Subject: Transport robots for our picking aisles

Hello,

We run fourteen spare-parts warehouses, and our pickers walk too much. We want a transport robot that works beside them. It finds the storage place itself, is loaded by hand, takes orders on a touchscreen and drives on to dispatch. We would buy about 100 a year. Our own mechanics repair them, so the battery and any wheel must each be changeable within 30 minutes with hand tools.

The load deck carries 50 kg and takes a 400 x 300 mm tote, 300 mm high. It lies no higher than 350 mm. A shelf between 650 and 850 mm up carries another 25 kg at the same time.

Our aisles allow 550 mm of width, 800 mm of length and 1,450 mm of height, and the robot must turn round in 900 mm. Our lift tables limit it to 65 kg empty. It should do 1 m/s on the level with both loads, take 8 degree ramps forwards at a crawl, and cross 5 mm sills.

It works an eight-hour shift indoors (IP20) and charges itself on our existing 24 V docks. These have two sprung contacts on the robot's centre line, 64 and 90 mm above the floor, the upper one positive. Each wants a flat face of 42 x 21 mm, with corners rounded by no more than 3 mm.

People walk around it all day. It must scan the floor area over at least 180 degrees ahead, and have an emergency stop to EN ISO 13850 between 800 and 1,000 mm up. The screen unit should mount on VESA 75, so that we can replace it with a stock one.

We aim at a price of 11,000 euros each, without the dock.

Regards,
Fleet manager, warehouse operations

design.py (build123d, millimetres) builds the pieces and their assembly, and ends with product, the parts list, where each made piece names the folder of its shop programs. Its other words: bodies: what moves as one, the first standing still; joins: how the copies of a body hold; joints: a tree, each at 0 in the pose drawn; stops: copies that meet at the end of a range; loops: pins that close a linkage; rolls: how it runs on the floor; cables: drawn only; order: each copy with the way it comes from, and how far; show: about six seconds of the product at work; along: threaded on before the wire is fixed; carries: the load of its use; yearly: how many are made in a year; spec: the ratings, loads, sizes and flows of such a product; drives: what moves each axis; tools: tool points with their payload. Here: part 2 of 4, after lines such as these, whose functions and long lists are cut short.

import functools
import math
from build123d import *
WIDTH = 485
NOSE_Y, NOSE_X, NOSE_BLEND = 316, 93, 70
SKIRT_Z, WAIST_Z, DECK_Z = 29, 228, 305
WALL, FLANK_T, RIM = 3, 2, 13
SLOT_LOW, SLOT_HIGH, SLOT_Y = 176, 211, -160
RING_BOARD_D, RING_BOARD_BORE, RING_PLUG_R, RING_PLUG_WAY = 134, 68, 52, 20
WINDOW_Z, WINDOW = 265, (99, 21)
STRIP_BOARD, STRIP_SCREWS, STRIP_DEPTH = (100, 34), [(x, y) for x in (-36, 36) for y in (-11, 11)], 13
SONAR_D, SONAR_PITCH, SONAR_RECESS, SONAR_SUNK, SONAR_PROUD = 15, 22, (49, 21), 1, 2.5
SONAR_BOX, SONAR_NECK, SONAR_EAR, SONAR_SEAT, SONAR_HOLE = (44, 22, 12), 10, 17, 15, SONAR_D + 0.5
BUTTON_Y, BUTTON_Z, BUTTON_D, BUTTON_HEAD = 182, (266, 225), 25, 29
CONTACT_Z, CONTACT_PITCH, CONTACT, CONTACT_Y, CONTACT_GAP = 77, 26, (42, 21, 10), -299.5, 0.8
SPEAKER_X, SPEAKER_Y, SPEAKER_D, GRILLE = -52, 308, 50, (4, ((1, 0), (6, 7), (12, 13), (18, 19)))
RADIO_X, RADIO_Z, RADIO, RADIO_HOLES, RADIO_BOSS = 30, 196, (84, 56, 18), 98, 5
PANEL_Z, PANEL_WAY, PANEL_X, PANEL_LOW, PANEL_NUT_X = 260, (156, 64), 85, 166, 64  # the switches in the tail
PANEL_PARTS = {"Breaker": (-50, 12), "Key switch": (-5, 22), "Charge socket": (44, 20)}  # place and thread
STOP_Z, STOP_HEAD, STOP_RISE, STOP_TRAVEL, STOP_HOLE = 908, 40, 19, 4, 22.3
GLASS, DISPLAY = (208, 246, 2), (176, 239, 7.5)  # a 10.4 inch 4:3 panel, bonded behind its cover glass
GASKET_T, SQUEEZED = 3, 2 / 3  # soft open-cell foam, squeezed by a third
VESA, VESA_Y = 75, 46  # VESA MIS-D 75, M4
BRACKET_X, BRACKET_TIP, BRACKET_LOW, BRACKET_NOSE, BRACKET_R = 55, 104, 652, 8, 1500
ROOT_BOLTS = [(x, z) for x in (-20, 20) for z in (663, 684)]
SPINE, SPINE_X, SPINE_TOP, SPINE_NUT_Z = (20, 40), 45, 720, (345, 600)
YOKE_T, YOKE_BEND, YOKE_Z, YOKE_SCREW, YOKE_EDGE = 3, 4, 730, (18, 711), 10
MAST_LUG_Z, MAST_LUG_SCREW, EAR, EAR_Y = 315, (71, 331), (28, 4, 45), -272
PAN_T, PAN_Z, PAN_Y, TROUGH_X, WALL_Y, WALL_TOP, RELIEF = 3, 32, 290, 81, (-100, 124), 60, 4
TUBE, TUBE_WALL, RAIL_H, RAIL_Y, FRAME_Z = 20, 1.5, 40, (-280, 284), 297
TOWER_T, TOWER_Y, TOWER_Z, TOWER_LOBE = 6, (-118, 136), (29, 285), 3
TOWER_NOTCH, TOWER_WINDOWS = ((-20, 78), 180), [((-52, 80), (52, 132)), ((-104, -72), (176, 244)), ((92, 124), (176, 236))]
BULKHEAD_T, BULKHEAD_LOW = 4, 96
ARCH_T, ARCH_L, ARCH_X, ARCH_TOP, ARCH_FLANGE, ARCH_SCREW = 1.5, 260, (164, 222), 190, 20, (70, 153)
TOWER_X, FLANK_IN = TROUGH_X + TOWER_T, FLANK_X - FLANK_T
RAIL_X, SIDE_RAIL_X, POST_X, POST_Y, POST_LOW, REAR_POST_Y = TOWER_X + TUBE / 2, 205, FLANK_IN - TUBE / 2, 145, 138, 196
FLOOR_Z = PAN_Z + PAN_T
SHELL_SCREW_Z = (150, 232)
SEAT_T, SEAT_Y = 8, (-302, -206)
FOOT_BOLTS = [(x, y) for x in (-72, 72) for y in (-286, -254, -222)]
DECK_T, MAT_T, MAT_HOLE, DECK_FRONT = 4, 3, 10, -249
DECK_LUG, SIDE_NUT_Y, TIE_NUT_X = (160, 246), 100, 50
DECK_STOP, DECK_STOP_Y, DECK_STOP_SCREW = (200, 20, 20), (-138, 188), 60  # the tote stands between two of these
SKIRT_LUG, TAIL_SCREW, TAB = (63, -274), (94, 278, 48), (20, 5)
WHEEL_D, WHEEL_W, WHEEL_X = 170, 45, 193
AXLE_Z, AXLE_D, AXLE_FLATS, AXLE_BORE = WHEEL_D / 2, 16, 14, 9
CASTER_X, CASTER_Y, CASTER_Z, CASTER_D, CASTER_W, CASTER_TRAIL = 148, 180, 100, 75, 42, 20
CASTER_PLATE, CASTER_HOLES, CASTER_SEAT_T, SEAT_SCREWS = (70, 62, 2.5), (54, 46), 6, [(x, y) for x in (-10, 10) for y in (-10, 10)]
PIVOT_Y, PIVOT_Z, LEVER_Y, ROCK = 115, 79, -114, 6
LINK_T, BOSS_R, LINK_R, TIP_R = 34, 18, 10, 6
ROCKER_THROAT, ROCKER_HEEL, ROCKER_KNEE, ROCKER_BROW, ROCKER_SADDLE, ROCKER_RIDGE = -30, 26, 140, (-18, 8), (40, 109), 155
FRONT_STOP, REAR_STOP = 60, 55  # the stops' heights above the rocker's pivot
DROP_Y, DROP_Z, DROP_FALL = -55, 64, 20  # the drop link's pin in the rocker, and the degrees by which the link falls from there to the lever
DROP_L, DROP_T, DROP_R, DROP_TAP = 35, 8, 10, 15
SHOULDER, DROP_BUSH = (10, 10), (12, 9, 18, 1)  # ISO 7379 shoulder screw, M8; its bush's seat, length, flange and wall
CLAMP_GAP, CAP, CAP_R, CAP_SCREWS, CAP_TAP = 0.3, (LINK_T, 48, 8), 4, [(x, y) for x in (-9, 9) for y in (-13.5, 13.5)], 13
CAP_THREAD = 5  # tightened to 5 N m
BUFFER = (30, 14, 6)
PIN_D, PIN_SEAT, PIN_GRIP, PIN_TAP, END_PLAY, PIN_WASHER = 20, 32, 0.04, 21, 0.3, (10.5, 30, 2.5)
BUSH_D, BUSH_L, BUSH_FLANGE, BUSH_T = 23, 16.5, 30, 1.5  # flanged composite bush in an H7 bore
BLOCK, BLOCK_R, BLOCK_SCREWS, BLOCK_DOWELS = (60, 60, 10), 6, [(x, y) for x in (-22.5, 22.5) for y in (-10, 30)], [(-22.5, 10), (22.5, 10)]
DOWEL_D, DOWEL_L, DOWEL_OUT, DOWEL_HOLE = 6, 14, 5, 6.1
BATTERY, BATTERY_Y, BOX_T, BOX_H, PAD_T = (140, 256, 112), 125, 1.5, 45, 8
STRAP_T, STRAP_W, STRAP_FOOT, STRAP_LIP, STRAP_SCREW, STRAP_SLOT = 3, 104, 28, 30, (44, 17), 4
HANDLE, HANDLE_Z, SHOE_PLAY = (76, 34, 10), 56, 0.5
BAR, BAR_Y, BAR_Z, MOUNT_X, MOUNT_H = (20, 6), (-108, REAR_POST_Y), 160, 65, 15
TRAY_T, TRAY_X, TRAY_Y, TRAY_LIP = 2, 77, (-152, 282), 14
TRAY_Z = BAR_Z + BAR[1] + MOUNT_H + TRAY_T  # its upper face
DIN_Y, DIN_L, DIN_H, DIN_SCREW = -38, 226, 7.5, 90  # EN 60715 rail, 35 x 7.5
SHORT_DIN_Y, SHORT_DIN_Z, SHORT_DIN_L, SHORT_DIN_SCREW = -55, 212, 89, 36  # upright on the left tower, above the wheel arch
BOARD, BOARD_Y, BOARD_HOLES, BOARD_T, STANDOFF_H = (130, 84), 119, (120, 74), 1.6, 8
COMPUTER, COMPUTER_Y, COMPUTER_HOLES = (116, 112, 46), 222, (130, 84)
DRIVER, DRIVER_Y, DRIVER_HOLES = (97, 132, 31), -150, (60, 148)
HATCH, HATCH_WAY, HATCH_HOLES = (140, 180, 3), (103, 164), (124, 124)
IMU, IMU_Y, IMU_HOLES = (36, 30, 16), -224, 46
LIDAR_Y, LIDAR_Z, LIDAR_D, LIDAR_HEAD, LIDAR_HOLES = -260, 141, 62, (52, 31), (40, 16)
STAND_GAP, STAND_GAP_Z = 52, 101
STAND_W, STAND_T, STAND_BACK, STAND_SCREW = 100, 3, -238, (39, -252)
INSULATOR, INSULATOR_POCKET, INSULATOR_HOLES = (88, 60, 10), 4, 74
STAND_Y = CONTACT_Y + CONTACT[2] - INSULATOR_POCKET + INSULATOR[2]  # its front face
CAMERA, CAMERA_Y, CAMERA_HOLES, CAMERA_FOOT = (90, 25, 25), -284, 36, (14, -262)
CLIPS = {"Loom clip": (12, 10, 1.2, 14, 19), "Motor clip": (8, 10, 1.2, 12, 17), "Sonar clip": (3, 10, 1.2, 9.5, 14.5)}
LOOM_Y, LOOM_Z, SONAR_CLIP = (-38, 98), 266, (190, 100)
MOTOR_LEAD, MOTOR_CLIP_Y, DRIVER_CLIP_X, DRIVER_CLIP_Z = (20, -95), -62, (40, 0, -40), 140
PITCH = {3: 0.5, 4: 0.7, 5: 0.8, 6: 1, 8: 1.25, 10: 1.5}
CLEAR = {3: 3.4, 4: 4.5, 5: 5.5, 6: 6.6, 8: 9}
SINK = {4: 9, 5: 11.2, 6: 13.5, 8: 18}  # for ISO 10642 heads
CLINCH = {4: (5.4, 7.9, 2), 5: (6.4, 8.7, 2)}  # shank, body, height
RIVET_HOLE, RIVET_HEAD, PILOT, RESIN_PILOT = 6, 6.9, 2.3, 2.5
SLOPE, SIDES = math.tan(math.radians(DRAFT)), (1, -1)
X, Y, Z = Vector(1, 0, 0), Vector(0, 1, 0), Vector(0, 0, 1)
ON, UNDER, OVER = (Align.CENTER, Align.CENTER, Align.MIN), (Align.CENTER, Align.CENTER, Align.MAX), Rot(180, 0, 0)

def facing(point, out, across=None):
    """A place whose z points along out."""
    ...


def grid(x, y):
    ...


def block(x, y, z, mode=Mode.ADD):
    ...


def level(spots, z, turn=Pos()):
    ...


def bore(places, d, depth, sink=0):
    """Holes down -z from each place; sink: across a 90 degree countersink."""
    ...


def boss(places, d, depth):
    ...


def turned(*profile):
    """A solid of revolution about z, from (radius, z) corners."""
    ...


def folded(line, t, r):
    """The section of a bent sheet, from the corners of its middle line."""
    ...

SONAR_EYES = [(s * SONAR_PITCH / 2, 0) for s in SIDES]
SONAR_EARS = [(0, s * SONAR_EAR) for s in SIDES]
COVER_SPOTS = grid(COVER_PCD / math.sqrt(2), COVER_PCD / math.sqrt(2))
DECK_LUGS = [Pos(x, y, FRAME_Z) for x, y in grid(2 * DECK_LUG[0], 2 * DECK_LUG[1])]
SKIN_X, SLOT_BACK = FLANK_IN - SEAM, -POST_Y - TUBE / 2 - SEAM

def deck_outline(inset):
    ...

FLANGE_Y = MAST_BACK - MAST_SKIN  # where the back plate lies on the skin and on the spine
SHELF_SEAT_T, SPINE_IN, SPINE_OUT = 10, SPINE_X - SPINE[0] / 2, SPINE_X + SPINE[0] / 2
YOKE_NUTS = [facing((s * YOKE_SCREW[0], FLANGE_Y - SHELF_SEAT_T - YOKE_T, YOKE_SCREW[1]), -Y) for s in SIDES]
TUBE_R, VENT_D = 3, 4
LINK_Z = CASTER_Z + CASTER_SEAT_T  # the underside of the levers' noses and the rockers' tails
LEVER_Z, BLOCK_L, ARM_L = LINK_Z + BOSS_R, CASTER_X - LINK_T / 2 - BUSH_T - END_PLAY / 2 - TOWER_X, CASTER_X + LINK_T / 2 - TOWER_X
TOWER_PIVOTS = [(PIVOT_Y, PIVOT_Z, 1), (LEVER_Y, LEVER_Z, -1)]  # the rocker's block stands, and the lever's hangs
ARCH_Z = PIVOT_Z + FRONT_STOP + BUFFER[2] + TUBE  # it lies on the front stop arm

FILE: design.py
STRAP_Y = BATTERY[1] / 2 + STRAP_T
STRAP_SPOTS = grid(2 * STRAP_SCREW[0], 2 * (STRAP_Y + STRAP_SCREW[1]))
DRIVER_SPOTS, HATCH_SPOTS = ([(x, DRIVER_Y + y) for x, y in grid(*holes)] for holes in (DRIVER_HOLES, HATCH_HOLES))
IMU_SPOTS = [(s * IMU_HOLES / 2, IMU_Y) for s in SIDES]
STAND_SPOTS = [(s * STAND_SCREW[0], STAND_SCREW[1]) for s in SIDES]
SPINE_Y = FLANGE_Y - SPINE[1] / 2
SPINE_WAY = [across - 2 * TUBE_WALL for across in SPINE]

# Each tube: its axis, its two sizes, its ends, and its rivet nuts
TUBES = {
    "Rail": (Y, (RAIL_H, TUBE), RAIL_Y, []),
    "Outrigger": (X, (TUBE, TUBE), (0, FLANK_IN - RAIL_X - TUBE / 2), []),
    "Side rail": (Y, (TUBE, TUBE), (TUBE / 2 - POST_Y, POST_Y - TUBE / 2), [Pos(0, s * SIDE_NUT_Y, TUBE / 2) for s in SIDES]),
    "Post": (Z, (TUBE, TUBE), (POST_LOW, FRAME_Z - TUBE), [facing((TUBE / 2, 0, z), X) for z in SHELL_SCREW_Z]),
    "Rear post": (Z, (TUBE, TUBE), (BAR_Z, FRAME_Z - RAIL_H), []),
    "Stop arm": (Z, (TUBE, TUBE), (0, ARM_L), []),
    "Rear tie": (X, (TUBE, TUBE), (-TOWER_X, TOWER_X), [p for s in SIDES for p in (Pos(s * TIE_NUT_X, 0, TUBE / 2), facing((s * PANEL_NUT_X, TUBE / 2, 0), Y))]),
    "Spine tube": (Z, SPINE, (FRAME_Z, SPINE_TOP), [facing((0, SPINE[1] / 2, z), Y) for z in SPINE_NUT_Z]),
}
POST_VENT = facing((0, TUBE / 2, BAR_Z + 30), Y)


def tube(name):
    axis, (w, h), (start, end), nuts = TUBES[name]
    with BuildPart() as part:
        with BuildSketch(Plane(axis * start, x_dir=(axis.Z, axis.X, axis.Y), z_dir=axis)):
            RectangleRounded(w, h, TUBE_R)
            RectangleRounded(w - 2 * TUBE_WALL, h - 2 * TUBE_WALL, TUBE_R - TUBE_WALL, mode=Mode.SUBTRACT)
        extrude(amount=end - start)
        if nuts:
            bore(nuts, RIVET_HOLE, 2 * TUBE_WALL, RIVET_HEAD)
    return part.part


def make_rail():
    return tube("Rail")


def make_outrigger():
    return tube("Outrigger")


def make_side_rail():
    return tube("Side rail")


def make_post():
    return tube("Post")


def make_rear_post():
    with BuildPart() as post:
        add(tube("Rear post"))
        bore([POST_VENT], VENT_D, 2 * TUBE_WALL)
    return post.part


def make_stop_arm():
    return tube("Stop arm")


def make_rear_tie():
    return tube("Rear tie")


def make_spine_tube():
    return tube("Spine tube")


LINER_T, LINER_FLANGE = 1.5, 24


def make_slot_liner():
    """The back of the lidar's slot; its flanges hold the edges of nose and band, and its tongue closes the nose's top behind the lidar."""
    y, low, high = -POST_Y - TUBE / 2 - LINER_T / 2, SLOT_LOW + LINER_T / 2, SLOT_HIGH - LINER_T / 2
    with BuildPart() as liner:
        with BuildSketch(Plane.YZ):
            add(folded([(y - LINER_FLANGE, low), (y, low), (y, high), (y - LINER_FLANGE, high)], LINER_T, LINER_T))
        extrude(amount=SKIN_X, both=True)
        block([s * (LIDAR_D / 2 + 5) for s in SIDES], (LIDAR_Y + 8, y - LINER_FLANGE), (SLOT_LOW, SLOT_LOW + LINER_T))
        bore([(0, LIDAR_Y, SLOT_LOW + LINER_T)], LIDAR_D + 2, LINER_T)
    return liner.part


def make_floor_pan():
    """A trough for battery and driver."""
    x, low, root = TROUGH_X - PAN_T / 2, PAN_Z + PAN_T / 2, TROUGH_X - 3 * PAN_T
    with BuildPart() as pan:
        with BuildSketch(Plane.XZ):
            add(folded([(-x, WALL_TOP), (-x, low), (x, low), (x, WALL_TOP)], PAN_T, PAN_T))
        extrude(amount=PAN_Y, both=True)
        between = (WALL_Y[0] + RELIEF, WALL_Y[1] - RELIEF)
        for s in SIDES:  # the towers take the walls' place in the middle, and are welded to the floor's edges
            block((s * root, s * WIDTH), WALL_Y, (0, DECK_Z), Mode.SUBTRACT)
            block((0, s * TROUGH_X), between, (PAN_Z, FLOOR_Z))
        bore([(s * root, (end + near) / 2, FLOOR_Z) for s in SIDES for end, near in zip(WALL_Y, between)], RELIEF, PAN_T)
        with BuildSketch(Plane.XY.offset(PAN_Z)):  # the ways to the lidar's screws and to the driver
            with Locations((0, LIDAR_Y)):
                RectangleRounded(STAND_GAP, LIDAR_HOLES[1] + 14, 5)
            with Locations((0, DRIVER_Y)):
                RectangleRounded(*HATCH_WAY, 5)
        extrude(amount=PAN_T, mode=Mode.SUBTRACT)
        bore([(x, BATTERY_Y + y, FLOOR_Z) for x, y in STRAP_SPOTS], CLINCH[5][0], PAN_T)
        bore([(x, y, FLOOR_Z) for x, y in HATCH_SPOTS], CLINCH[4][0], PAN_T)
        bore(level(STAND_SPOTS + [(s * SKIRT_LUG[0], SKIRT_LUG[1]) for s in SIDES], FLOOR_Z), CLEAR[5], PAN_T)
    return pan.part


def make_tail_tab():
    """Welded to a wall of the trough."""
    h, t = TAB
    with BuildPart() as tab:
        Box(2 * (TAIL_SCREW[0] - TROUGH_X), h, t, align=UNDER)
        bore([Pos()], 4, t)
    return tab.part


def make_driver_hatch():
    """Under the floor; the motor driver stands on its studs, sheds its heat into it and comes out with it."""
    with BuildPart() as hatch:
        with BuildSketch(Plane.XY.offset(PAN_Z)):
            with Locations((0, DRIVER_Y)):
                RectangleRounded(*HATCH[:2], 8)
        extrude(amount=-HATCH[2])
        bore(level(HATCH_SPOTS, PAN_Z), CLEAR[4], HATCH[2])
        bore(level(DRIVER_SPOTS, PAN_Z), 4, HATCH[2])
    return hatch.part


def tower_spots(*spots):
    return [facing((TOWER_T / 2, y, z), X) for y, z in spots]


def on_pivots(spots):
    return [(y + u, z + up * v) for y, z, up in TOWER_PIVOTS for u, v in spots]


SHORT_DIN_SPOTS = [(SHORT_DIN_Y, SHORT_DIN_Z + s * SHORT_DIN_SCREW) for s in SIDES]
ARCH_SPOTS = [(s * ARCH_SCREW[0], ARCH_SCREW[1]) for s in SIDES]
TOWER_CLIP_SPOTS = [*((y, LOOM_Z - CLIPS["Loom clip"][3]) for y in LOOM_Y), (MOTOR_CLIP_Y, AXLE_Z + CLIPS["Motor clip"][3])]
TOWER_TAPS = {6: tower_spots(*on_pivots(BLOCK_SCREWS)), 4: tower_spots(*SHORT_DIN_SPOTS, *ARCH_SPOTS, *TOWER_CLIP_SPOTS)}
TOWER_DOWELS = tower_spots(*on_pivots(BLOCK_DOWELS))


def make_tower():
    with BuildPart() as tower:
        with BuildSketch(Plane.YZ) as side:
            with Locations((sum(TOWER_Y) / 2, sum(TOWER_Z) / 2)):
                Rectangle(TOWER_Y[1] - TOWER_Y[0], TOWER_Z[1] - TOWER_Z[0])
            with Locations(*on_pivots([(0, BLOCK[1] / 2 - BOSS_R)])):  # a lobe under each pivot block
                Rectangle(BLOCK[0] + 2 * TOWER_LOBE, BLOCK[1] + 2 * TOWER_LOBE)
            fillet(side.vertices(), TOWER_LOBE)
            for y, z in [*TOWER_WINDOWS, (TOWER_NOTCH[0], (TOWER_NOTCH[1], DECK_Z))]:
                with Locations((sum(y) / 2, sum(z) / 2)):
                    RectangleRounded(y[1] - y[0], z[1] - z[0], 15, mode=Mode.SUBTRACT)
        extrude(amount=TOWER_T / 2, both=True)
        for d, places in TOWER_TAPS.items():
            bore(places, d, TOWER_T)
        bore(TOWER_DOWELS, DOWEL_HOLE, TOWER_T)
    return tower.part


BULKHEAD_TAPS = [facing((x + CLIPS["Motor clip"][3], TOWER_Y[0], DRIVER_CLIP_Z), -Y) for x in DRIVER_CLIP_X]


def make_bulkhead():
    """Welded between the towers at the levers' pivots; the driver's leads are clipped to it."""
    with BuildPart() as bulkhead:
        block((-TROUGH_X, TROUGH_X), (TOWER_Y[0], TOWER_Y[0] + BULKHEAD_T), (BULKHEAD_LOW, BAR_Z))
        bore(BULKHEAD_TAPS, 4, BULKHEAD_T)
    return bulkhead.part


ARCH_CLIP_SPOTS = [(SONAR_CLIP[0] - CLIPS["Sonar clip"][3], s * SONAR_CLIP[1]) for s in SIDES]


def make_wheel_arch():
    """Roofs the wheel well from tower to flank: switchgear and leads lie above it, and all that moves below."""
    x, low, riser, high = TOWER_X + ARCH_T / 2, ARCH_Z + ARCH_T / 2, ARCH_X[0] + ARCH_T / 2, ARCH_TOP - ARCH_T / 2
    with BuildPart() as arch:
        with BuildSketch(Plane.XZ):
            add(folded([(x, ARCH_Z - ARCH_FLANGE), (x, low), (riser, low), (riser, high), (ARCH_X[1], high)], ARCH_T, ARCH_T))
        extrude(amount=ARCH_L / 2, both=True)
        with BuildSketch(Plane.XY.offset(ARCH_Z + ARCH_T)):  # the stop arm passes the flange here
            with Locations((TOWER_X, 0)):
                RectangleRounded(12, TUBE + 10, 1.5)
        extrude(amount=-ARCH_FLANGE - ARCH_T, mode=Mode.SUBTRACT)
        bore([facing((TOWER_X + ARCH_T, y, z), X) for y, z in ARCH_SPOTS], CLEAR[4] + 0.5, ARCH_T)
        bore(level(ARCH_CLIP_SPOTS, ARCH_TOP), CLINCH[4][0], ARCH_T)
    return arch.part


def tray_bar(half):
    with BuildPart() as bar:
        Box(2 * half, *BAR, align=ON)
        bore([(s * MOUNT_X, 0, BAR[1]) for s in SIDES], 4, BAR[1])
    return bar.part


def make_front_tray_bar():
    return tray_bar(TROUGH_X)


def make_rear_tray_bar():
    return tray_bar(TOWER_X)


def make_tower_tie():
    """Holds the towers apart above the rockers' pivots."""
    with BuildPart() as tie:
        Box(2 * TROUGH_X, *BAR, align=ON)
    return tie.part


def seat_plate(half):
    with BuildPart() as plate:
        with BuildSketch():
            with Locations((0, sum(SEAT_Y) / 2)):
                RectangleRounded(2 * half, SEAT_Y[1] - SEAT_Y[0], 4)
            with Locations(*[(s * SPINE_X, SPINE_Y) for s in SIDES]):
                RectangleRounded(*SPINE_WAY, TUBE_R - TUBE_WALL, mode=Mode.SUBTRACT)
        extrude(amount=-SEAT_T)
    return plate.part


CAMERA_SPOTS = [(s * CAMERA_FOOT[0], CAMERA_FOOT[1]) for s in SIDES]


def make_mast_seat():
    with BuildPart() as seat:
        add(seat_plate(TOWER_X))
        bore(FOOT_BOLTS, 8, SEAT_T)
        bore(CAMERA_SPOTS + IMU_SPOTS, 4, SEAT_T)
    return seat.part


def make_mast_foot():
    with BuildPart() as foot:
        add(seat_plate(TOWER_X - 2))
        bore(FOOT_BOLTS, CLEAR[8], SEAT_T, SINK[8])
    return foot.part


GUARD_T, GUARD_FLANGE = 2, 3


def make_cable_guard():
    """Lines the cut edges where the leads enter and leave a tube of the spine."""
    sleeve = [across - 0.6 for across in SPINE_WAY]
    with BuildPart() as guard:
        with BuildSketch():
            RectangleRounded(SPINE[0] - 0.6, SPINE[1] - 0.6, TUBE_R)
        extrude(amount=GUARD_FLANGE)
        with BuildSketch():
            RectangleRounded(*sleeve, TUBE_R)
        extrude(amount=0.5 - SEAT_T)
        with BuildSketch():
            RectangleRounded(*(across - 2 * GUARD_T for across in sleeve), TUBE_R)
        extrude(amount=SEAT_T, both=True, mode=Mode.SUBTRACT)
        fillet(guard.faces().sort_by(Axis.Z)[-1].inner_wires()[0].edges(), GUARD_T)
    return guard.part


YOKE_SCREWS = [nut * Pos(0, 0, -YOKE_T - SHELF_SEAT_T) * OVER for nut in YOKE_NUTS]


def make_shelf_seat():
    with BuildPart() as seat:
        block((-SPINE_IN, SPINE_IN), (FLANGE_Y - SHELF_SEAT_T, FLANGE_Y), (BRACKET_LOW - 10, SPINE_TOP))
        bore([facing((x, FLANGE_Y, z), Y) for x, z in ROOT_BOLTS], 8, SHELF_SEAT_T)
        bore(YOKE_SCREWS, CLEAR[5], SHELF_SEAT_T, SINK[5])
    return seat.part


def make_mast_ear():
    """Welded in the corner between the mast's foot and a tube of the spine."""
    w, t, h = EAR
    with BuildPart() as ear:
        with BuildSketch(Plane.XZ) as face:
            Rectangle(w, h, align=(Align.MIN, Align.MIN))
            fillet(face.vertices().sort_by_distance((w, h))[0], 6)
            with Locations((MAST_LUG_SCREW[0] - SPINE_OUT, MAST_LUG_SCREW[1] - FRAME_Z)):
                Circle(CLEAR[5] / 2 + 0.25, mode=Mode.SUBTRACT)
        extrude(amount=t / 2, both=True)
    return ear.part


TIE_Y = RAIL_Y[1] - TUBE / 2
DECK_NUTS = [Pos(x, y, FRAME_Z) for x, y in grid(2 * SIDE_RAIL_X, 2 * SIDE_NUT_Y) + [(s * TIE_NUT_X, TIE_Y) for s in SIDES]]
DECK_SPOTS = [(p.position.X, p.position.Y) for p in DECK_NUTS + DECK_LUGS]
DECK_STOP_SPOTS = [(s * DECK_STOP_SCREW, y) for y in DECK_STOP_Y for s in SIDES]


def make_deck_plate():
    with BuildPart() as deck:
        with BuildSketch():
            add(deck_outline(RIM))
        extrude(amount=DECK_T)
        bore([(x, y, DECK_T) for x, y in DECK_SPOTS], CLEAR[4], DECK_T, SINK[4])
        bore([(x, y, DECK_T) for x, y in DECK_STOP_SPOTS], CLINCH[5][0], DECK_T)
    return deck.part


def make_deck_stop():
    """One before and one behind the tote keep its weight where the ramps allow it."""
    with BuildPart() as stop:
        with BuildSketch():
            RectangleRounded(*DECK_STOP[:2], 4)
        extrude(amount=DECK_STOP[2])
        chamfer(stop.edges().group_by(Axis.Z)[-1], 1.5)
        bore([(s * DECK_STOP_SCREW, 0, DECK_STOP[2]) for s in SIDES], CLEAR[5], DECK_STOP[2], SINK[5])
    return stop.part


# ---------------------------------------------------------------- suspension

LEAD_IN = 0.5
CAP_Z, PIN_L = AXLE_Z - AXLE_FLATS / 2, PIN_SEAT + LINK_T + 2 * BUSH_T + END_PLAY
ROCKER_CAP, ROCKER_SEAT = Pos(0, -PIVOT_Y, CAP_Z - PIVOT_Z), Pos(0, CASTER_Y - PIVOT_Y, LINK_Z - PIVOT_Z)
CAP_TAPS = [ROCKER_CAP * facing((*spot, CLAMP_GAP), -Z) for spot in CAP_SCREWS]
ROCKER_TAPS = {CAP_THREAD: CAP_TAPS, 6: [ROCKER_SEAT * facing((*spot, 0), -Z) for spot in SEAT_SCREWS]}
LEVER_TAPS = {6: [facing((x, y - CASTER_Y - LEVER_Y, -BOSS_R), -Z) for x, y in SEAT_SCREWS]}
DROP_WAY, DROP_EYES = -Y.rotate(Axis.X, DROP_FALL), [(0, 0), (0, DROP_L)]
ROCKER_PIN = Vector(0, DROP_Y - PIVOT_Y, DROP_Z - PIVOT_Z)
LEVER_PIN = Vector(0, DROP_Y - LEVER_Y, DROP_Z - LEVER_Z) + DROP_WAY * DROP_L


def sloped(u, height, angle):
    """The point at u on a face that lies level, at a height above the pivot, when its link has swung through the angle."""
    return u, height / math.cos(math.radians(angle)) - u * math.tan(math.radians(angle))


def on_boss(point, side):
    """Where a line from a point touches the pivot's boss."""
    point = Vector(point)
    return point.normalized().rotate(Axis.Z, side * math.degrees(math.acos(BOSS_R / point.length))) * BOSS_R


def arm_end(pin, root):
    """The two corners, clockwise, of an arm that runs from a root to a pin of the drop link."""
    eye = Vector(pin.Y, pin.Z)
    out = (eye - Vector(root)).normalized() * DROP_R
    return [eye + out + out.rotate(Axis.Z, s * 90) for s in SIDES]


def rocker_outline():
    """Seen from the left, about its pivot. Its brow meets the front buffer, and its back the rear one."""
    tail, cap, seat = CASTER_Y + CASTER_PLATE[1] / 2 - PIVOT_Y, CAP_Z + CLAMP_GAP - PIVOT_Z, LINK_Z - PIVOT_Z
    throat, heel, knee = (ROCKER_THROAT - PIVOT_Y, cap), (ROCKER_HEEL - PIVOT_Y, cap), (ROCKER_KNEE - PIVOT_Y, seat)
    back = [sloped(u, REAR_STOP, ROCK) for u in (tail, ROCKER_RIDGE - PIVOT_Y)]
    brow = [sloped(y - PIVOT_Y, FRONT_STOP, -ROCK) for y in reversed(ROCKER_BROW)]
    saddle, tips = (ROCKER_SADDLE[0] - PIVOT_Y, ROCKER_SADDLE[1] - PIVOT_Z), arm_end(ROCKER_PIN, (Vector(brow[1]) + Vector(throat)) / 2)
    with BuildSketch() as outline:
        with BuildLine():
            Polyline(on_boss(knee, -1), knee, (tail, seat), *back, saddle, *brow, *reversed(tips), throat, heel, on_boss(heel, 1))
            ThreePointArc(on_boss(heel, 1), (0, -BOSS_R), on_boss(knee, -1))
        make_face()
        for corner, r in (*((corner, LINK_R) for corner in (throat, heel, knee, saddle)), *((tip, TIP_R) for tip in (*brow, *tips))):
            fillet(outline.vertices().sort_by_distance(corner)[0], r)
    return outline.sketch

def lever_outline():
    """Seen from the left, about its pivot."""
    nose = -CASTER_Y - CASTER_PLATE[1] / 2 - LEVER_Y
    brow, root, tips = (nose, 0), (-BOSS_R, -BOSS_R), arm_end(LEVER_PIN, (0, 0))
    with BuildSketch() as outline:
        with BuildLine():
            Polyline(on_boss(brow, -1), brow, (nose, -BOSS_R), root, *reversed(tips), on_boss(tips[0], 1))
            ThreePointArc(on_boss(tips[0], 1), (0, BOSS_R), on_boss(brow, -1))
        make_face()
        for corner, r in ((root, LINK_R), *((tip, TIP_R) for tip in (brow, *tips))):
            fillet(outline.vertices().sort_by_distance(corner)[0], r)
    return outline.sketch


def link_blank(outline, pin, taps):
    """Bored for the bushes, with a chamfer at each end for their bends; the drop link's hole is tapped from both sides, so it serves left and right."""
    with BuildPart() as link:
        with BuildSketch(Plane.YZ):
            add(outline)
        extrude(amount=LINK_T / 2, both=True)
        faces = [facing(X * s * LINK_T / 2, X * s) for s in SIDES]
        bore(faces, BUSH_D, LINK_T / 2, BUSH_D + 2 * BUSH_T)
        bore([Pos(*pin) * face for face in faces], 8, DROP_TAP)
        bore([Pos(*pin) * faces[0]], 6.8, LINK_T)
        for d, places in taps.items():
            bore(places, d, CAP_TAP)
            bore(places, d - PITCH[d], CAP_TAP + 3)
    return link.part


def make_rocker():
    """The cap clamps the axle's flats in the slot under its nose, and the axle's nut draws its shoulder home; its tail carries a caster."""
    with BuildPart() as rocker:
        add(link_blank(rocker_outline(), ROCKER_PIN, ROCKER_TAPS))
        with Locations(ROCKER_CAP):
            Box(LINK_T, AXLE_D + 0.1, AXLE_FLATS, align=ON, mode=Mode.SUBTRACT)
    return rocker.part


def make_caster_lever():
    """Its nose carries a front caster, whose load its hanging arm hands on to the rocker's nose."""
    return link_blank(lever_outline(), LEVER_PIN, LEVER_TAPS)


def make_drop_link():
    """It floats on its two shoulder screws, so that the end play of rocker and lever doesn't bind it."""
    with BuildPart() as link:
        with BuildSketch():
            with Locations((0, DROP_L / 2)):
                SlotCenterToCenter(DROP_L, 2 * DROP_R, rotation=90)
        extrude(amount=-DROP_T)
        bore(DROP_EYES, DROP_BUSH[0], DROP_T, DROP_BUSH[0] + 2 * DROP_BUSH[3])
    return link.part


def block_outline():
    with BuildSketch() as outline:
        with Locations((0, -BOSS_R)):
            RectangleRounded(*BLOCK[:2], BLOCK_R, align=(Align.CENTER, Align.MIN))
    return outline.sketch


def make_pivot_block():
    """Dowelled and screwed to a tower; the pin is pressed in to the floor of its bore."""
    with BuildPart() as part:
        with BuildSketch():
            add(block_outline())
        extrude(amount=BLOCK[2])
        boss([(0, 0, BLOCK_L)], 2 * BOSS_R - 1, BLOCK_L)
        bore([(0, 0, BLOCK_L)], PIN_D - PIN_GRIP, PIN_SEAT, PIN_D + 2 * LEAD_IN)
        bore([(0, 0, BLOCK_L)], CLEAR[6], BLOCK_L)  # for the air, and to drive the pin out
        bore(level(BLOCK_SCREWS, BLOCK[2]), CLEAR[6], BLOCK[2])
        bore(level(BLOCK_DOWELS, 0, OVER), DOWEL_D - 0.02, BLOCK[2], DOWEL_D + 2 * LEAD_IN)
    return part.part


def make_pivot_pin():
    with BuildPart() as pin:
        Cylinder(PIN_D / 2, PIN_L, align=ON)
        chamfer(pin.edges().filter_by(GeomType.CIRCLE), LEAD_IN)
        bore([(0, 0, PIN_L)], 10, PIN_TAP)
        bore([(0, 0, PIN_L)], 10 - PITCH[10], PIN_TAP + 3)
    return pin.part


def make_caster_seat():
    """Between a caster and its rocker or lever."""
    with BuildPart() as seat:
        with BuildSketch():
            RectangleRounded(*CASTER_PLATE[:2], 6)
        extrude(amount=CASTER_SEAT_T)
        bore(level(grid(*CASTER_HOLES), CASTER_SEAT_T), 6, CASTER_SEAT_T)
        bore(level(SEAT_SCREWS, 0, OVER), CLEAR[6], CASTER_SEAT_T, SINK[6])
    return seat.part


def make_axle_cap():
    with BuildPart() as cap:
        with BuildSketch():
            RectangleRounded(*CAP[:2], CAP_R)
        extrude(amount=-CAP[2])
        bore(CAP_SCREWS, CLEAR[CAP_THREAD], CAP[2])
    return cap.part


def make_buffer():
    with BuildPart() as buffer:
        with BuildSketch():
            RectangleRounded(*BUFFER[:2], 3)
        extrude(amount=-BUFFER[2])
    return buffer.part


# ---------------------------------------------------------------- battery box, tray, brackets and boards

STRAP_TOP = BOX_T + BATTERY[2] + SQUEEZED * PAD_T
PAD = (STRAP_W - 8, STRAP_LIP - 8)
PAD_Y = BATTERY[1] / 2 - STRAP_LIP + PAD[1] / 2 + 1


def make_battery_box():
    x, end = BATTERY[0] / 2 + 1 + BOX_T / 2, STRAP_Y + STRAP_FOOT
    with BuildPart() as box:
        with BuildSketch(Plane.XZ):
            add(folded([(-x, BOX_H), (-x, BOX_T / 2), (x, BOX_T / 2), (x, BOX_H)], BOX_T, BOX_T))
        extrude(amount=BATTERY[1] / 2, both=True)
        block((-STRAP_W / 2, STRAP_W / 2), (-end, end), (0, BOX_T))
        bore([(x, y, BOX_T) for x, y in STRAP_SPOTS], CLEAR[5], BOX_T)
    return box.part


def make_battery_strap():
    """One hooks over each end of the pack, and is set against it in its slots; with the rear one off, the pack slides out through the tail."""
    y, low, high = STRAP_Y - STRAP_T / 2, BOX_T + STRAP_T / 2, STRAP_TOP + STRAP_T / 2
    with BuildPart() as strap:
        with BuildSketch(Plane.YZ):
            add(folded([(BATTERY[1] / 2 - STRAP_LIP, high), (y, high), (y, low), (STRAP_Y + STRAP_FOOT, low)], STRAP_T, STRAP_T))
        extrude(amount=STRAP_W / 2, both=True)
        with BuildSketch(Plane.XY.offset(BOX_T)):
            with Locations(*STRAP_SPOTS[::2]):
                SlotCenterToCenter(STRAP_SLOT, CLEAR[5], rotation=90)
        extrude(amount=STRAP_T, mode=Mode.SUBTRACT)
        with BuildSketch(Plane.XZ.offset(-STRAP_Y)):  # the pack's handle passes here
            with Locations((0, BOX_T + HANDLE_Z)):
                RectangleRounded(HANDLE[0] + 3, 4 * HANDLE[2], 3)
        extrude(amount=STRAP_T, mode=Mode.SUBTRACT)
    return strap.part


def make_battery_shoe():
    """Under the front strap: the pack slides in below its ramp with a little play, and the rear strap's pad holds it down."""
    high = SQUEEZED * PAD_T - SHOE_PLAY
    with BuildPart() as shoe:
        with BuildSketch(Plane.YZ):
            Polygon((-PAD[1] / 2, 0), (-PAD[1] / 2, -1.5), (0, -high), (PAD[1] / 2, -high), (PAD[1] / 2, 0), align=None)
        extrude(amount=PAD[0] / 2, both=True)
    return shoe.part


def make_battery_pad():
    with BuildPart() as pad:
        with BuildSketch():
            RectangleRounded(*PAD, 5)
        extrude(amount=PAD_T)
    return pad.part


MOUNT_SPOTS = [(s * MOUNT_X, y) for s in SIDES for y in BAR_Y]
DIN_SPOTS = [(0, DIN_Y + s * DIN_SCREW) for s in SIDES]
BOARD_SPOTS = grid(*BOARD_HOLES) + [(0, s * BOARD_HOLES[1] / 2) for s in SIDES]
COMPUTER_SPOTS = [(x, COMPUTER_Y + y) for x, y in grid(*COMPUTER_HOLES)]
STANDOFF_D = 4.2


def make_tray():
    x = TRAY_X - TRAY_T / 2
    with BuildPart() as tray:
        with BuildSketch(Plane.XZ.offset(-TRAY_Y[1])):
            add(folded([(-x, TRAY_LIP), (-x, -TRAY_T / 2), (x, -TRAY_T / 2), (x, TRAY_LIP)], TRAY_T, TRAY_T))
        extrude(amount=TRAY_Y[1] - TRAY_Y[0])
        bore(MOUNT_SPOTS, CLEAR[4] + 0.5, TRAY_T)
        bore(DIN_SPOTS + COMPUTER_SPOTS, CLINCH[4][0], TRAY_T)
        bore([(x, BOARD_Y + y) for x, y in BOARD_SPOTS], STANDOFF_D, TRAY_T)
    return tray.part


LIDAR_SPOTS = grid(*LIDAR_HOLES)
INSULATOR_SPOTS = [(s * INSULATOR_HOLES / 2, 0) for s in SIDES]
INSULATOR_AT = facing((0, STAND_Y, CONTACT_Z), -Y)
CONTACT_SPOTS = [(0, s * CONTACT_PITCH / 2) for s in SIDES]
CONTACT_R, CONTACT_TAP, CONTACT_FIX, CONTACT_LUG, LUG_WAY = 3, 6.2, 15, 4, (20, 13)
PLATE_TAPS = {4: [(CONTACT_LUG, 0)], 3: [(s * CONTACT_FIX, 0) for s in SIDES]}
PLATE_SPOTS = [(x, y) for x, _ in PLATE_TAPS[3] for _, y in CONTACT_SPOTS]


def make_lidar_stand():
    y, low, high = STAND_Y + STAND_T / 2, FLOOR_Z + STAND_T / 2, LIDAR_Z - STAND_T / 2
    with BuildPart() as stand:
        with BuildSketch(Plane.YZ):
            add(folded([(STAND_BACK, low), (y, low), (y, high), (STAND_BACK, high)], STAND_T, STAND_T))
        extrude(amount=STAND_W / 2, both=True)
        block((-STAND_GAP / 2, STAND_GAP / 2), (-NOSE_Y, 0), (0, STAND_GAP_Z), Mode.SUBTRACT)
        bore([(x, LIDAR_Y + y, LIDAR_Z) for x, y in LIDAR_SPOTS], CLEAR[3], STAND_T)
        bore([(x, y, FLOOR_Z + STAND_T) for x, y in STAND_SPOTS], CLINCH[4][0], STAND_T)
        bore([INSULATOR_AT * Pos(*spot) for spot in INSULATOR_SPOTS], CLEAR[4], STAND_T)
    return stand.part


def make_charging_insulator():
    with BuildPart() as part:
        with BuildSketch():
            RectangleRounded(*INSULATOR[:2], 4)
        extrude(amount=INSULATOR[2])
        with BuildSketch(Plane.XY.offset(INSULATOR[2])):
            with Locations(*CONTACT_SPOTS):
                RectangleRounded(CONTACT[0] + 0.3, CONTACT[1] + 0.3, CONTACT_R + 0.15)
        extrude(amount=-INSULATOR_POCKET, mode=Mode.SUBTRACT)
        with BuildSketch():  # each lead's terminal lies on the brass itself
            with Locations(*CONTACT_SPOTS):
                RectangleRounded(*LUG_WAY, 4)
        extrude(amount=INSULATOR[2], mode=Mode.SUBTRACT)
        bore(level(PLATE_SPOTS, INSULATOR[2]), CLEAR[3], INSULATOR[2])
        bore([(*spot, INSULATOR[2]) for spot in INSULATOR_SPOTS], 4, INSULATOR[2])
    return part.part


def make_charging_plate():
    with BuildPart() as plate:
        with BuildSketch():
            RectangleRounded(*CONTACT[:2], CONTACT_R)
        extrude(amount=-CONTACT[2])
        for d, spots in PLATE_TAPS.items():
            bore(level(spots, -CONTACT[2], OVER), d, CONTACT_TAP)
            bore(level(spots, -CONTACT[2], OVER), d - PITCH[d], CONTACT_TAP + 1.3)
    return plate.part


CAMERA_AT = facing((0, CAMERA_Y, WINDOW_Z), -Y)
CAMERA_SCREWS = [(s * CAMERA_HOLES / 2, -3) for s in SIDES]
SEAT_LOW = FRAME_Z - 2 * SEAT_T


def make_camera_bracket():
    y, z = CAMERA_Y + TRAY_T / 2, SEAT_LOW - TRAY_T / 2
    with BuildPart() as bracket:
        with BuildSketch(Plane.YZ):
            add(folded([(y, WINDOW_Z - CAMERA[2] / 2), (y, z), (CAMERA_FOOT[1] + 10, z)], TRAY_T, TRAY_T))
        extrude(amount=CAMERA_HOLES / 2 + 8, both=True)
        bore([CAMERA_AT * Pos(*spot) for spot in CAMERA_SCREWS], CLEAR[3], TRAY_T)
        bore([(x, y, SEAT_LOW) for x, y in CAMERA_SPOTS], CLEAR[4], TRAY_T)
    return bracket.part


BOARD_R, BOARD_HOLE, RING_HOLE = 2, 3.2, 4.3
# The controller's sockets, on the board; only those that do the same job take the same plug
BOARD_SOCKETS = {
    "supply": (-46, -33), "dock": (-30, -33), "right strip": (-14, -33), "left strip": (14, -33), "safety": (30, -33), "CAN": (46, -33),
    "right sonar": (-46, 33), "right ring": (-30, 33), "battery": (-14, 33), "host": (14, 33), "left ring": (30, 33), "left sonar": (46, 33),
    "button": (58, 0), "tail sonar": (-58, 13),
}


def make_controller_board():
    with BuildPart() as board:
        with BuildSketch():
            RectangleRounded(*BOARD, BOARD_R)
        extrude(amount=BOARD_T)
        bore([(*spot, BOARD_T) for spot in BOARD_SPOTS], BOARD_HOLE, BOARD_T)
    return board.part


STRIP_PLUG = (0, -9)


def make_strip_board():
    with BuildPart() as board:
        with BuildSketch():
            RectangleRounded(*STRIP_BOARD, BOARD_R)
        extrude(amount=BOARD_T)
        bore([(*spot, BOARD_T) for spot in STRIP_SCREWS], BOARD_HOLE, BOARD_T)
    return board.part


def make_ring_board():
    with BuildPart() as board:
        Cylinder(RING_BOARD_D / 2, BOARD_T, align=ON)
        bore([(0, 0, BOARD_T)], RING_BOARD_BORE, BOARD_T)
        bore([(*spot, BOARD_T) for spot in COVER_SPOTS], RING_HOLE, BOARD_T)
    return board.part


# ---------------------------------------------------------------- bought units but for their faces

# Keyed plugs: width, height, length, and how deep they sit. Each supply and job has a shape of its own, which mates with no other's socket.
PLUGS = {
    "Signal plug": (12, 6, 13, 6), "Plug 5 V": (10.5, 7.5, 13, 6), "Plug 12 V": (9, 9, 13, 6), "Plug 24 V": (7.5, 10.5, 13, 6),
    "Safety plug": (14, 5, 13, 6), "Button plug": (16, 4, 13, 6), "Power plug": (22, 10, 18, 8), "Motor plug": (26, 12, 20, 9),
    "Brake plug": (6, 12, 13, 6), "Inhibit plug": (5, 14, 13, 6),
}
SIGNAL, FIVE, TWELVE, CONTROL, SAFETY, SWITCH, POWER, MOTOR, BRAKE, INHIBIT = PLUGS
POLES = {"plus": -5.5, "minus": 5.5}  # in the power plug
CLAMP, CLAMP_D, CLAMP_DEEP = "push-in terminal", 6.5, 8
EAR_T = 2
DIN_BODY, DIN_NOSE, DIN_ROWS = (90, 42), (45, 62), (-38, -28, 28, 38)
RELAY, END_STOP = (99, 22.5, 114.5), (45, 5, 35)

# The modular units: width, then the terminals of each row
DIN_UNITS = {
    "Mast sockets": (22.5, ["supply"], [], [], ["stop"]),
    "Charge diode": (18, ["plate", "socket"], ["out"], ["minus"], ["sense"]),
    "Negative block": (18, ["battery", "driver"], ["diode"], ["fuses"], ["plate"]),
    "Fuse block": (42, ["plus", "12 V", "5 V"], ["board"], ["logic", "safety"], ["minus", "drives"]),
    "Converter 12 V": (52.5, ["in", "screen"], [], ["computer"], []),
    "Converter 5 V": (18, ["in"], ["lidar"], ["radio"], []),
    "Contactor": (36, ["in", "bridge in"], ["coil"], ["mirror"], ["out", "bridge out"]),
    "Precharge resistor": (18, ["in"], [], [], ["out"]),
}
WIDTHS = {"End stop": END_STOP[1], "Safety relay": RELAY[1], **{name: unit[0] for name, unit in DIN_UNITS.items()}}
# What each rail carries, from the front or the top; end stops also keep air beside the converter, and a way for the driver to the loom clips' screws
RAILS = {
    "DIN rail": (Pos(0, DIN_Y, TRAY_Z), DIN_L, [
        "End stop", "Mast sockets", "Charge diode", "Negative block", "Fuse block", "End stop", "End stop", "Converter 12 V", "End stop", "Converter 5 V", "End stop",
    ]),
    "Short DIN rail": (facing((TOWER_X, SHORT_DIN_Y, SHORT_DIN_Z), X, -Y), SHORT_DIN_L, ["End stop", "Safety relay", "Contactor", "Precharge resistor", "End stop"]),
}
ON_RAILS = [(name, rail, at * Pos(0, sum(WIDTHS[n] + 0.5 for n in names[:k]) + (WIDTHS[name] - length) / 2, DIN_H)) for rail, (at, length, names) in RAILS.items() for k, name in enumerate(names)]


def din_terminals(width, *rows):
    return {name: (CLAMP, Pos(x, (k - (len(row) - 1) / 2) * min(width / len(row), 16), DIN_BODY[1])) for x, row in zip(DIN_ROWS, rows) for k, name in enumerate(row)}


def relay_terminals(side, *names):
    return {name: (CLAMP, facing((side * RELAY[0] / 2, 0, 56 + 12 * k), X * side)) for k, name in enumerate(names)}


def computer_socket(side, y, kind=SIGNAL):
    return kind, facing((side * COMPUTER[0] / 2, y, 28), X * side)


STOP_BLOCK = (30, 32, 13, 44)  # width, height, and from and to behind the panel
BUTTON_DEEP, BREAKER, SOCKET_DEEP, PANEL_NUT = 30, (50, 19, 48), 13, 3
SOCKETS = {
    **{name: din_terminals(*unit) for name, unit in DIN_UNITS.items()},
    "Safety relay": relay_terminals(-1, "coil", "supply", "status", "stop", "reset") | relay_terminals(1, "mirror", "STO", "brakes"),
    "Breaker": {name: (CLAMP, facing((x, 0, -WALL - BREAKER[2]), -Z)) for name, x in (("battery", 15), ("battery twin", 5), ("load", -15))},
    "Key contacts": {name: (kind, facing((0, y, -STOP_BLOCK[3]), -Z)) for name, kind, y in (("stop in", SAFETY, 10), ("release", SWITCH, 0), ("stop out", SAFETY, -10))},
    "Battery": {name: (kind, facing((x, BATTERY[1] / 2, 80), Y, Z)) for name, kind, x in (("power", POWER, -60), ("data", SIGNAL, 60))},
    "Motor driver": {
        **{hand: (MOTOR, Pos(s * MOTOR_LEAD[0], MOTOR_LEAD[1] - DRIVER_Y, DRIVER[2])) for hand, s in (("left", 1), ("right", -1))},
        **{name: (kind, Pos(x, -52, DRIVER[2])) for name, kind, x in (("power", POWER, 30), ("logic", CONTROL, 4), ("CAN", SIGNAL, -30))},
        **{name: (kind, Pos(x, -32, DRIVER[2])) for name, kind, x in (("brakes", BRAKE, 38), ("STO", SAFETY, 14), ("release", SWITCH, -14), ("inhibit", INHIBIT, -38))},
    },
    "Computer": {
        **{name: computer_socket(1, y, *kind) for name, y, *kind in (("board", -28), ("supply", -9, TWELVE), ("camera", 9), ("radio", 28))},
        **{name: computer_socket(-1, y) for name, y in (("lidar", -28), ("inertial", -9), ("screen", 9), ("speaker", 28))},
    },
    "Inertial unit": {"data": (SIGNAL, Pos(0, 0, IMU[2]))},
    "Lidar body": {name: (kind, facing((x, LIDAR_D / 2 - 5, 14), Y)) for name, kind, x in (("supply", FIVE, 8), ("data", SIGNAL, -8))},
    "Camera": {"data": (SIGNAL, facing((CAMERA[0] / 2, -4, CAMERA[1] / 2), X))},
    "Radio": {name: (kind, facing((-RADIO[0] / 2, y, RADIO[2] / 2), -X)) for name, kind, y in (("data", SIGNAL, 14), ("supply", FIVE, -14))},
    "Display": {name: (kind, facing((x, VESA_Y, -DISPLAY[2]), -Z)) for name, kind, x in (("supply", TWELVE, -8), ("data", SIGNAL, 8))},
    "Sonar": {name: (SIGNAL, facing((x, 0, -SONAR_NECK - SONAR_BOX[2]), -Z)) for name, (x, _) in zip("ab", SONAR_EYES)},
    "Side button": {"lead": (SWITCH, facing((0, 0, -BUTTON_DEEP), -Z))},
    "Stop contacts": {"lead": (SAFETY, facing((0, -STOP_BLOCK[1] / 2, -STOP_BLOCK[3] + 9), -Y))},
}
SOCKETS["Mast sockets"] |= {name: (kind, facing((x, 0, DIN_NOSE[1]), Z, Y)) for name, kind, x in (("mast supply", TWELVE, -14), ("mast data", SIGNAL, 0), ("mast stop", SAFETY, 14))}
SOCKETS["Mast sockets"]["data"] = (SIGNAL, facing((DIN_ROWS[2], 0, DIN_BODY[1]), Z, Y))


def make_plug(kind, grip=0.0):
    w, h, length, deep = PLUGS[kind]
    with BuildPart() as plug:
        block((grip - w / 2, w / 2 - grip), (-h / 2, h / 2), (-deep, length - deep))
        block((-1.5, 1.5), (0, h / 2 + 1), (-deep, length - deep - 2))  # key and latch
    return plug.part


def sockets(unit):
    for kind, place in SOCKETS[unit].values():
        if kind == CLAMP:
            bore([place], CLAMP_D, CLAMP_DEEP)
        else:
            add(place * make_plug(kind, grip=0.02), mode=Mode.SUBTRACT)


def make_din_rail(length, screw):
    with BuildPart() as rail:
        with BuildSketch(Plane.XZ):
            add(folded([(-17.5, DIN_H - 0.5), (-13, DIN_H - 0.5), (-13, 0.5), (13, 0.5), (13, DIN_H - 0.5), (17.5, DIN_H - 0.5)], 1, 0.5))
        extrude(amount=length / 2, both=True)
        bore([(0, s * screw, 1) for s in SIDES], 5.2, 1)
    return rail.part


def din_clips(half):
    """The hooks under the rail's flanges."""
    for s in SIDES:
        block((s * 17.6, s * 19.5), (-half, half), (-2.5, 0))
        block((s * 16.9, s * 19.5), (-half, half), (-2.5, -1.05))


def make_end_stop():
    with BuildPart() as stop:
        Box(*END_STOP, align=ON)
        din_clips(END_STOP[1] / 2)
    return stop.part


def make_din_unit(name):
    half = DIN_UNITS[name][0] / 2
    with BuildPart() as unit:
        block((-DIN_BODY[0] / 2, DIN_BODY[0] / 2), (-half, half), (0, DIN_BODY[1]))
        block((-DIN_NOSE[0] / 2, DIN_NOSE[0] / 2), (-half, half), (0, DIN_NOSE[1]))
        chamfer(unit.edges().group_by(Axis.Z)[-1], 1)
        din_clips(half)
        sockets(name)
    return unit.part


def make_safety_relay():
    with BuildPart() as relay:
        Box(*RELAY, align=ON)
        chamfer(relay.edges().group_by(Axis.Z)[-1].filter_by(Axis.Y), 5)
        din_clips(RELAY[1] / 2)
        sockets("Safety relay")
    return relay.part


def make_breaker():
    r = PANEL_PARTS["Breaker"][1] / 2
    with BuildPart() as breaker:
        with Locations((0, 0, -WALL)):
            Box(*BREAKER, align=UNDER)
        add(turned((0, -WALL), (r, -WALL), (r, 7), (2, 7), (3, 20), (0, 21)))
        sockets("Breaker")
    return breaker.part


def make_key_switch():
    """Turned, it opens both channels of the stop circuit; its key comes out only when it is turned back."""
    with BuildPart() as switch:
        add(turned((0, -STOP_BLOCK[2]), (11, -STOP_BLOCK[2]), (11, 0), (15, 0), (15, 7.5), (13.5, 9), (0, 9)))
        block((-1, 1), (-4, 4), (0, 9), Mode.SUBTRACT)
    return switch.part


def make_charge_socket():
    r = PANEL_PARTS["Charge socket"][1] / 2
    return turned((0, -SOCKET_DEEP), (r, -SOCKET_DEEP), (r, -WALL - 2.5), (r + 2, -WALL - 2.5), (r + 2, -WALL), (r, -WALL), (r, 10), (r - 1.5, 10), (r - 1.5, -2), (0, -2))


def make_battery():
    with BuildPart() as pack:
        Box(*BATTERY, align=ON)
        fillet(pack.edges(), 3)
        w, reach, t = HANDLE
        with BuildSketch(Plane.XY.offset(HANDLE_Z)):
            with Locations((0, BATTERY[1] / 2)):
                RectangleRounded(w, 2 * reach, 10)
                RectangleRounded(w - 10, 2 * reach - 12, 5, mode=Mode.SUBTRACT)
        extrude(amount=t / 2, both=True)
        sockets("Battery")
    return pack.part


def make_motor_driver():
    (w, length, h), end = DRIVER, DRIVER_HOLES[1] / 2 + 5
    with BuildPart() as driver:
        Box(w, length, h, align=ON)
        block((-w / 2, w / 2), (-end, end), (0, EAR_T))
        with Locations((0, 2, h)), GridLocations(8, 0, 11, 1):
            Box(4, 44, 6, align=UNDER, mode=Mode.SUBTRACT)
        bore([(*spot, EAR_T) for spot in grid(*DRIVER_HOLES)], CLEAR[4], EAR_T)
        sockets("Motor driver")
    return driver.part


def make_computer():
    (w, length, h), (x, y) = COMPUTER, COMPUTER_HOLES
    with BuildPart() as computer:
        Box(w, length, h, align=ON)
        with GridLocations(0, y, 1, 2):
            Box(x + 11, 14, EAR_T, align=ON)
        with Locations((0, 0, h)), GridLocations(8, 0, 14, 1):
            Box(5, length, 9, align=UNDER, mode=Mode.SUBTRACT)
        bore([(*spot, EAR_T) for spot in grid(x, y)], CLEAR[4], EAR_T)
        sockets("Computer")
    return computer.part


def eared_box(name, size, holes, d):
    with BuildPart() as unit:
        Box(*size, align=ON)
        fillet(unit.edges().filter_by(Axis.Z), 3)
        with BuildSketch():
            SlotCenterToCenter(holes, 10)
        extrude(amount=EAR_T)
        bore([(s * holes / 2, 0, EAR_T) for s in SIDES], d, EAR_T)
        sockets(name)
    return unit.part


LIDAR_H, LIDAR_TAP = SLOT_LOW - LIDAR_Z, 7


def make_lidar_body():
    with BuildPart() as body:
        Cylinder(LIDAR_D / 2, LIDAR_H, align=ON)
        block((-LIDAR_D, LIDAR_D), (LIDAR_D / 2 - 5, LIDAR_D), (0, LIDAR_H - 8), Mode.SUBTRACT)
        bore([(0, 0, LIDAR_H)], 20.1, 12)
        bore([facing((*spot, 0), -Z) for spot in LIDAR_SPOTS], 3, LIDAR_TAP)
        sockets("Lidar body")
    return body.part


def make_lidar_head():
    r, top = LIDAR_HEAD[0] / 2, LIDAR_H + 0.5 + LIDAR_HEAD[1]
    with BuildPart() as head:
        add(turned((0, LIDAR_H - 12), (10, LIDAR_H - 12), (10, LIDAR_H + 0.5), (r - 2, LIDAR_H + 0.5), (r, top - 2), (r - 2, top), (0, top)))
        bore([facing((x, -r, LIDAR_H + 17), -Y) for x in (-7, 7)], 11, 5)
    return head.part


def make_camera():
    with BuildPart() as camera:
        with BuildSketch():
            RectangleRounded(CAMERA[0], CAMERA[2], 4)
        extrude(amount=CAMERA[1])
        bore([(x, 0, CAMERA[1]) for x in (-32, -12, 12, 32)], 9, 1)
        bore([facing((*spot, 0), -Z) for spot in CAMERA_SCREWS], 3, 6)
        sockets("Camera")
    return camera.part


def make_display():
    with BuildPart() as display:
        Box(*GLASS, align=ON)
        Box(*DISPLAY, align=UNDER)
        sockets("Display")
    return display.part


def make_sonar():
    ears = -SONAR_SEAT
    with BuildPart() as sonar:
        boss(SONAR_EYES, SONAR_D, SONAR_NECK)
        fillet(sonar.edges().group_by(Axis.Z)[-1], 1)
        bore(SONAR_EYES, SONAR_D - 6, 0.6)
        with Locations((0, 0, -SONAR_NECK)):
            Box(*SONAR_BOX, align=UNDER)
        with BuildSketch(Plane.XY.offset(ears)):
            SlotCenterToCenter(2 * SONAR_EAR, 8, rotation=90)
        extrude(amount=-EAR_T)
        bore([(*spot, ears) for spot in SONAR_EARS], 3.2, EAR_T)
        sockets("Sonar")
    return sonar.part


BUTTON_CAP, BUTTON_RISE, BUTTON_NUT = 20, 2.5, 3


def make_side_button():
    with BuildPart() as button:
        r, head = BUTTON_D / 2, BUTTON_HEAD / 2
        add(turned((0, -BUTTON_DEEP), (r, -BUTTON_DEEP), (r, 0), (head, 0), (head, 1), (head - 1.5, BUTTON_RISE), (0, BUTTON_RISE)))
        add(make_button_cap(), mode=Mode.SUBTRACT)
        sockets("Side button")
    return button.part


def make_button_cap():
    r, foot = BUTTON_CAP / 2, BUTTON_RISE - 6
    return turned((0, foot), (r + 1, foot), (r + 1, foot + 1), (r, foot + 1), (r, BUTTON_RISE), (0, BUTTON_RISE))


def panel_nut(d, flats, height):
    with BuildPart() as nut:
        with BuildSketch():
            RegularPolygon(flats / 2, 6, major_radius=False)
            Circle(d / 2, mode=Mode.SUBTRACT)
        extrude(amount=height)
    return nut.part


STOP_COLLAR, STOP_NUT = 5, 5


def make_stop_body():
    return turned((0, -STOP_BLOCK[2]), (11, -STOP_BLOCK[2]), (11, 0), (14.75, 0), (14.75, STOP_COLLAR), (9.05, STOP_COLLAR), (9.05, -2 - STOP_TRAVEL), (0, -2 - STOP_TRAVEL))


def make_stop_head():
    under = STOP_COLLAR + STOP_TRAVEL
    with BuildPart() as head:
        add(turned((0, -1), (9, -1), (9, under), (STOP_HEAD / 2, under), (STOP_HEAD / 2, STOP_RISE), (0, STOP_RISE)))
        fillet(head.edges().group_by(Axis.Z)[-1], 1.5)
    return head.part


def make_contacts(name):
    w, h, start, end = STOP_BLOCK
    with BuildPart() as contacts:
        block((-w / 2, w / 2), (-h / 2, h / 2), (-end, -start))
        sockets(name)
    return contacts.part


SPEAKER_TAG, SPEAKER_RIM = (-17, 0, 9), 3


def make_speaker():
    r = SPEAKER_D / 2
    with BuildPart() as speaker:
        add(turned((r - 3, 0), (r, 0), (r, SPEAKER_RIM), (r - 3, SPEAKER_RIM), (12, 9), (12, 16), (0, 16), (0, 5), (7, 6)))
        with Locations(SPEAKER_TAG):
            Box(6, 10, 4, align=UNDER)
    return speaker.part


LUG_T, LUG_BARREL = 1, (8, 15)


def make_ring_terminal():
    with BuildPart() as lug:
        with BuildSketch():
            with Locations((LUG_BARREL[0] / 2, 0)):
                SlotCenterToCenter(LUG_BARREL[0], 8)
            Circle(2.15, mode=Mode.SUBTRACT)
        extrude(amount=LUG_T)
        boss([(LUG_BARREL[0], 0, LUG_BARREL[1])], 6, LUG_BARREL[1])
        bore([(LUG_BARREL[0], 0, LUG_BARREL[1])], 4.4, 8)
    return lug.part


# The hub motor about its axle, z outward from the tyre's middle: rings as (inner radius, outer radius, from, to)
AXLE_SHOULDER = CASTER_X + LINK_T / 2 - WHEEL_X
AXLE_SEAT, AXLE_NUT = AXLE_SHOULDER - LINK_T, (24, 14.8)
AXLE_END = AXLE_SEAT - AXLE_NUT[1] - 2
HUB_RIM = 66
HUB_RINGS = {
    "Hub stator": [(8.5, 13, -14, 15), (13, 42, 10, 14), (42, 58, -17, 23)],
    "Hub brake": [(22, 40, -10, 10)],
    "Hub encoder": [(23, 38, 14, 18)],
    "Hub inner race": [(8.5, 13, 0, 10)],  # 6003-2RS
    "Hub outer race": [(13.03, 17.5, 0, 10)],
    "Hub magnets": [(58.5, 62, -17, 23)],
    "Hub brake disc": [(21, 40, -18, -10.3)],
    "Hub code ring": [(21, 30, 19, 21)],
    "Hub shell": [(0, HUB_RIM, 26, 29), (17.5, 21, 15, 26), (15, 17.5, 25, 26), (62, HUB_RIM, -20, 26)],
    "Hub cover": [(17.5, HUB_RIM, -24, -20), (17.5, 21, -20, -14)],
}
RACE_Z = (-24, 15)


def make_hub_part(name):
    with BuildPart() as part:
        for inner, outer, low, high in HUB_RINGS[name]:
            add(turned((inner, low), (outer, low), (outer, high), (inner, high)))
    return part.part


def make_hub_axle():
    r = AXLE_D / 2
    with BuildPart() as axle:
        add(turned((0, AXLE_END), (r, AXLE_END), (r, AXLE_SHOULDER), (11, AXLE_SHOULDER), (11, RACE_Z[0]), (8.5, RACE_Z[0]), (8.5, RACE_Z[1] + 10), (0, RACE_Z[1] + 10)))
        for s in SIDES:
            block((-r, r), (s * AXLE_FLATS / 2, s * AXLE_D), (AXLE_END, AXLE_SHOULDER), Mode.SUBTRACT)
        bore([facing((0, 0, AXLE_END), -Z)], AXLE_BORE, -AXLE_END)
    return axle.part


def make_hub_tyre():
    with BuildPart() as tyre:
        Cylinder(WHEEL_D / 2, WHEEL_W)
        fillet(tyre.edges().filter_by(GeomType.CIRCLE), 11)
        Cylinder(HUB_RIM, WHEEL_W, mode=Mode.SUBTRACT)
    return tyre.part

def make_bush(d, length, flange, t):
    r, inner = d / 2, d / 2 - t + 0.02
    return turned((inner, t - length), (r - 0.2, t - length), (r, t - length + 0.6), (r, 0), (flange / 2, 0), (flange / 2, t), (inner + 2 * t / 3, t), (inner, t / 3))


SHOULDER_THREAD, SHOULDER_NECK = 13, 2.8


def make_shoulder_screw():
    (d, length), neck, top = SHOULDER, 6.25 / 2, SHOULDER[1] + 7
    with BuildPart() as screw:
        add(turned((0, -SHOULDER_THREAD), (3.2, -SHOULDER_THREAD), (4, 0.8 - SHOULDER_THREAD), (4, -SHOULDER_NECK), (neck, -SHOULDER_NECK), (neck, 0),
                   (d / 2, 0), (d / 2, length), (8, length), (8, top - 0.7), (7.3, top), (0, top)))
        with BuildSketch(Plane.XY.offset(top)):
            RegularPolygon(2.5, 6, major_radius=False)
        extrude(amount=-4, mode=Mode.SUBTRACT)
    return screw.part


CASTER_AXLE, CASTER_WEB, CASTER_RACE = CASTER_D / 2 - CASTER_Z, 9, 9


def make_caster_plate():
    with BuildPart() as plate:
        with BuildSketch():
            RectangleRounded(*CASTER_PLATE[:2], 6)
        extrude(amount=-CASTER_PLATE[2])
        boss([(0, 0, 0)], 44, CASTER_RACE)
        boss([(0, 0, 0)], 12, CASTER_RACE + 10)
        bore(grid(*CASTER_HOLES), CLEAR[6], CASTER_PLATE[2])
    return plate.part


def make_caster_fork():
    with BuildPart() as fork:
        with BuildSketch(Plane.XZ):
            with Locations((CASTER_TRAIL, CASTER_AXLE)):
                Circle(CASTER_D / 2 - 7)
            Polygon((-18, -CASTER_RACE), (CASTER_TRAIL - 28, CASTER_AXLE), (CASTER_TRAIL + 20, CASTER_AXLE + 20), (18, -CASTER_RACE), align=None)
        extrude(amount=CASTER_WEB / 2, both=True)
        boss([(0, 0, -CASTER_RACE)], 44, 12)
        with Locations((CASTER_TRAIL, 0, CASTER_AXLE)):
            Cylinder(4, CASTER_W, rotation=(90, 0, 0))
        boss([facing((CASTER_TRAIL, s * CASTER_W / 2, CASTER_AXLE), Y * s) for s in SIDES], 12, 1.4)
        bore([(0, 0, -CASTER_RACE)], 12.06, 10.5)
    return fork.part
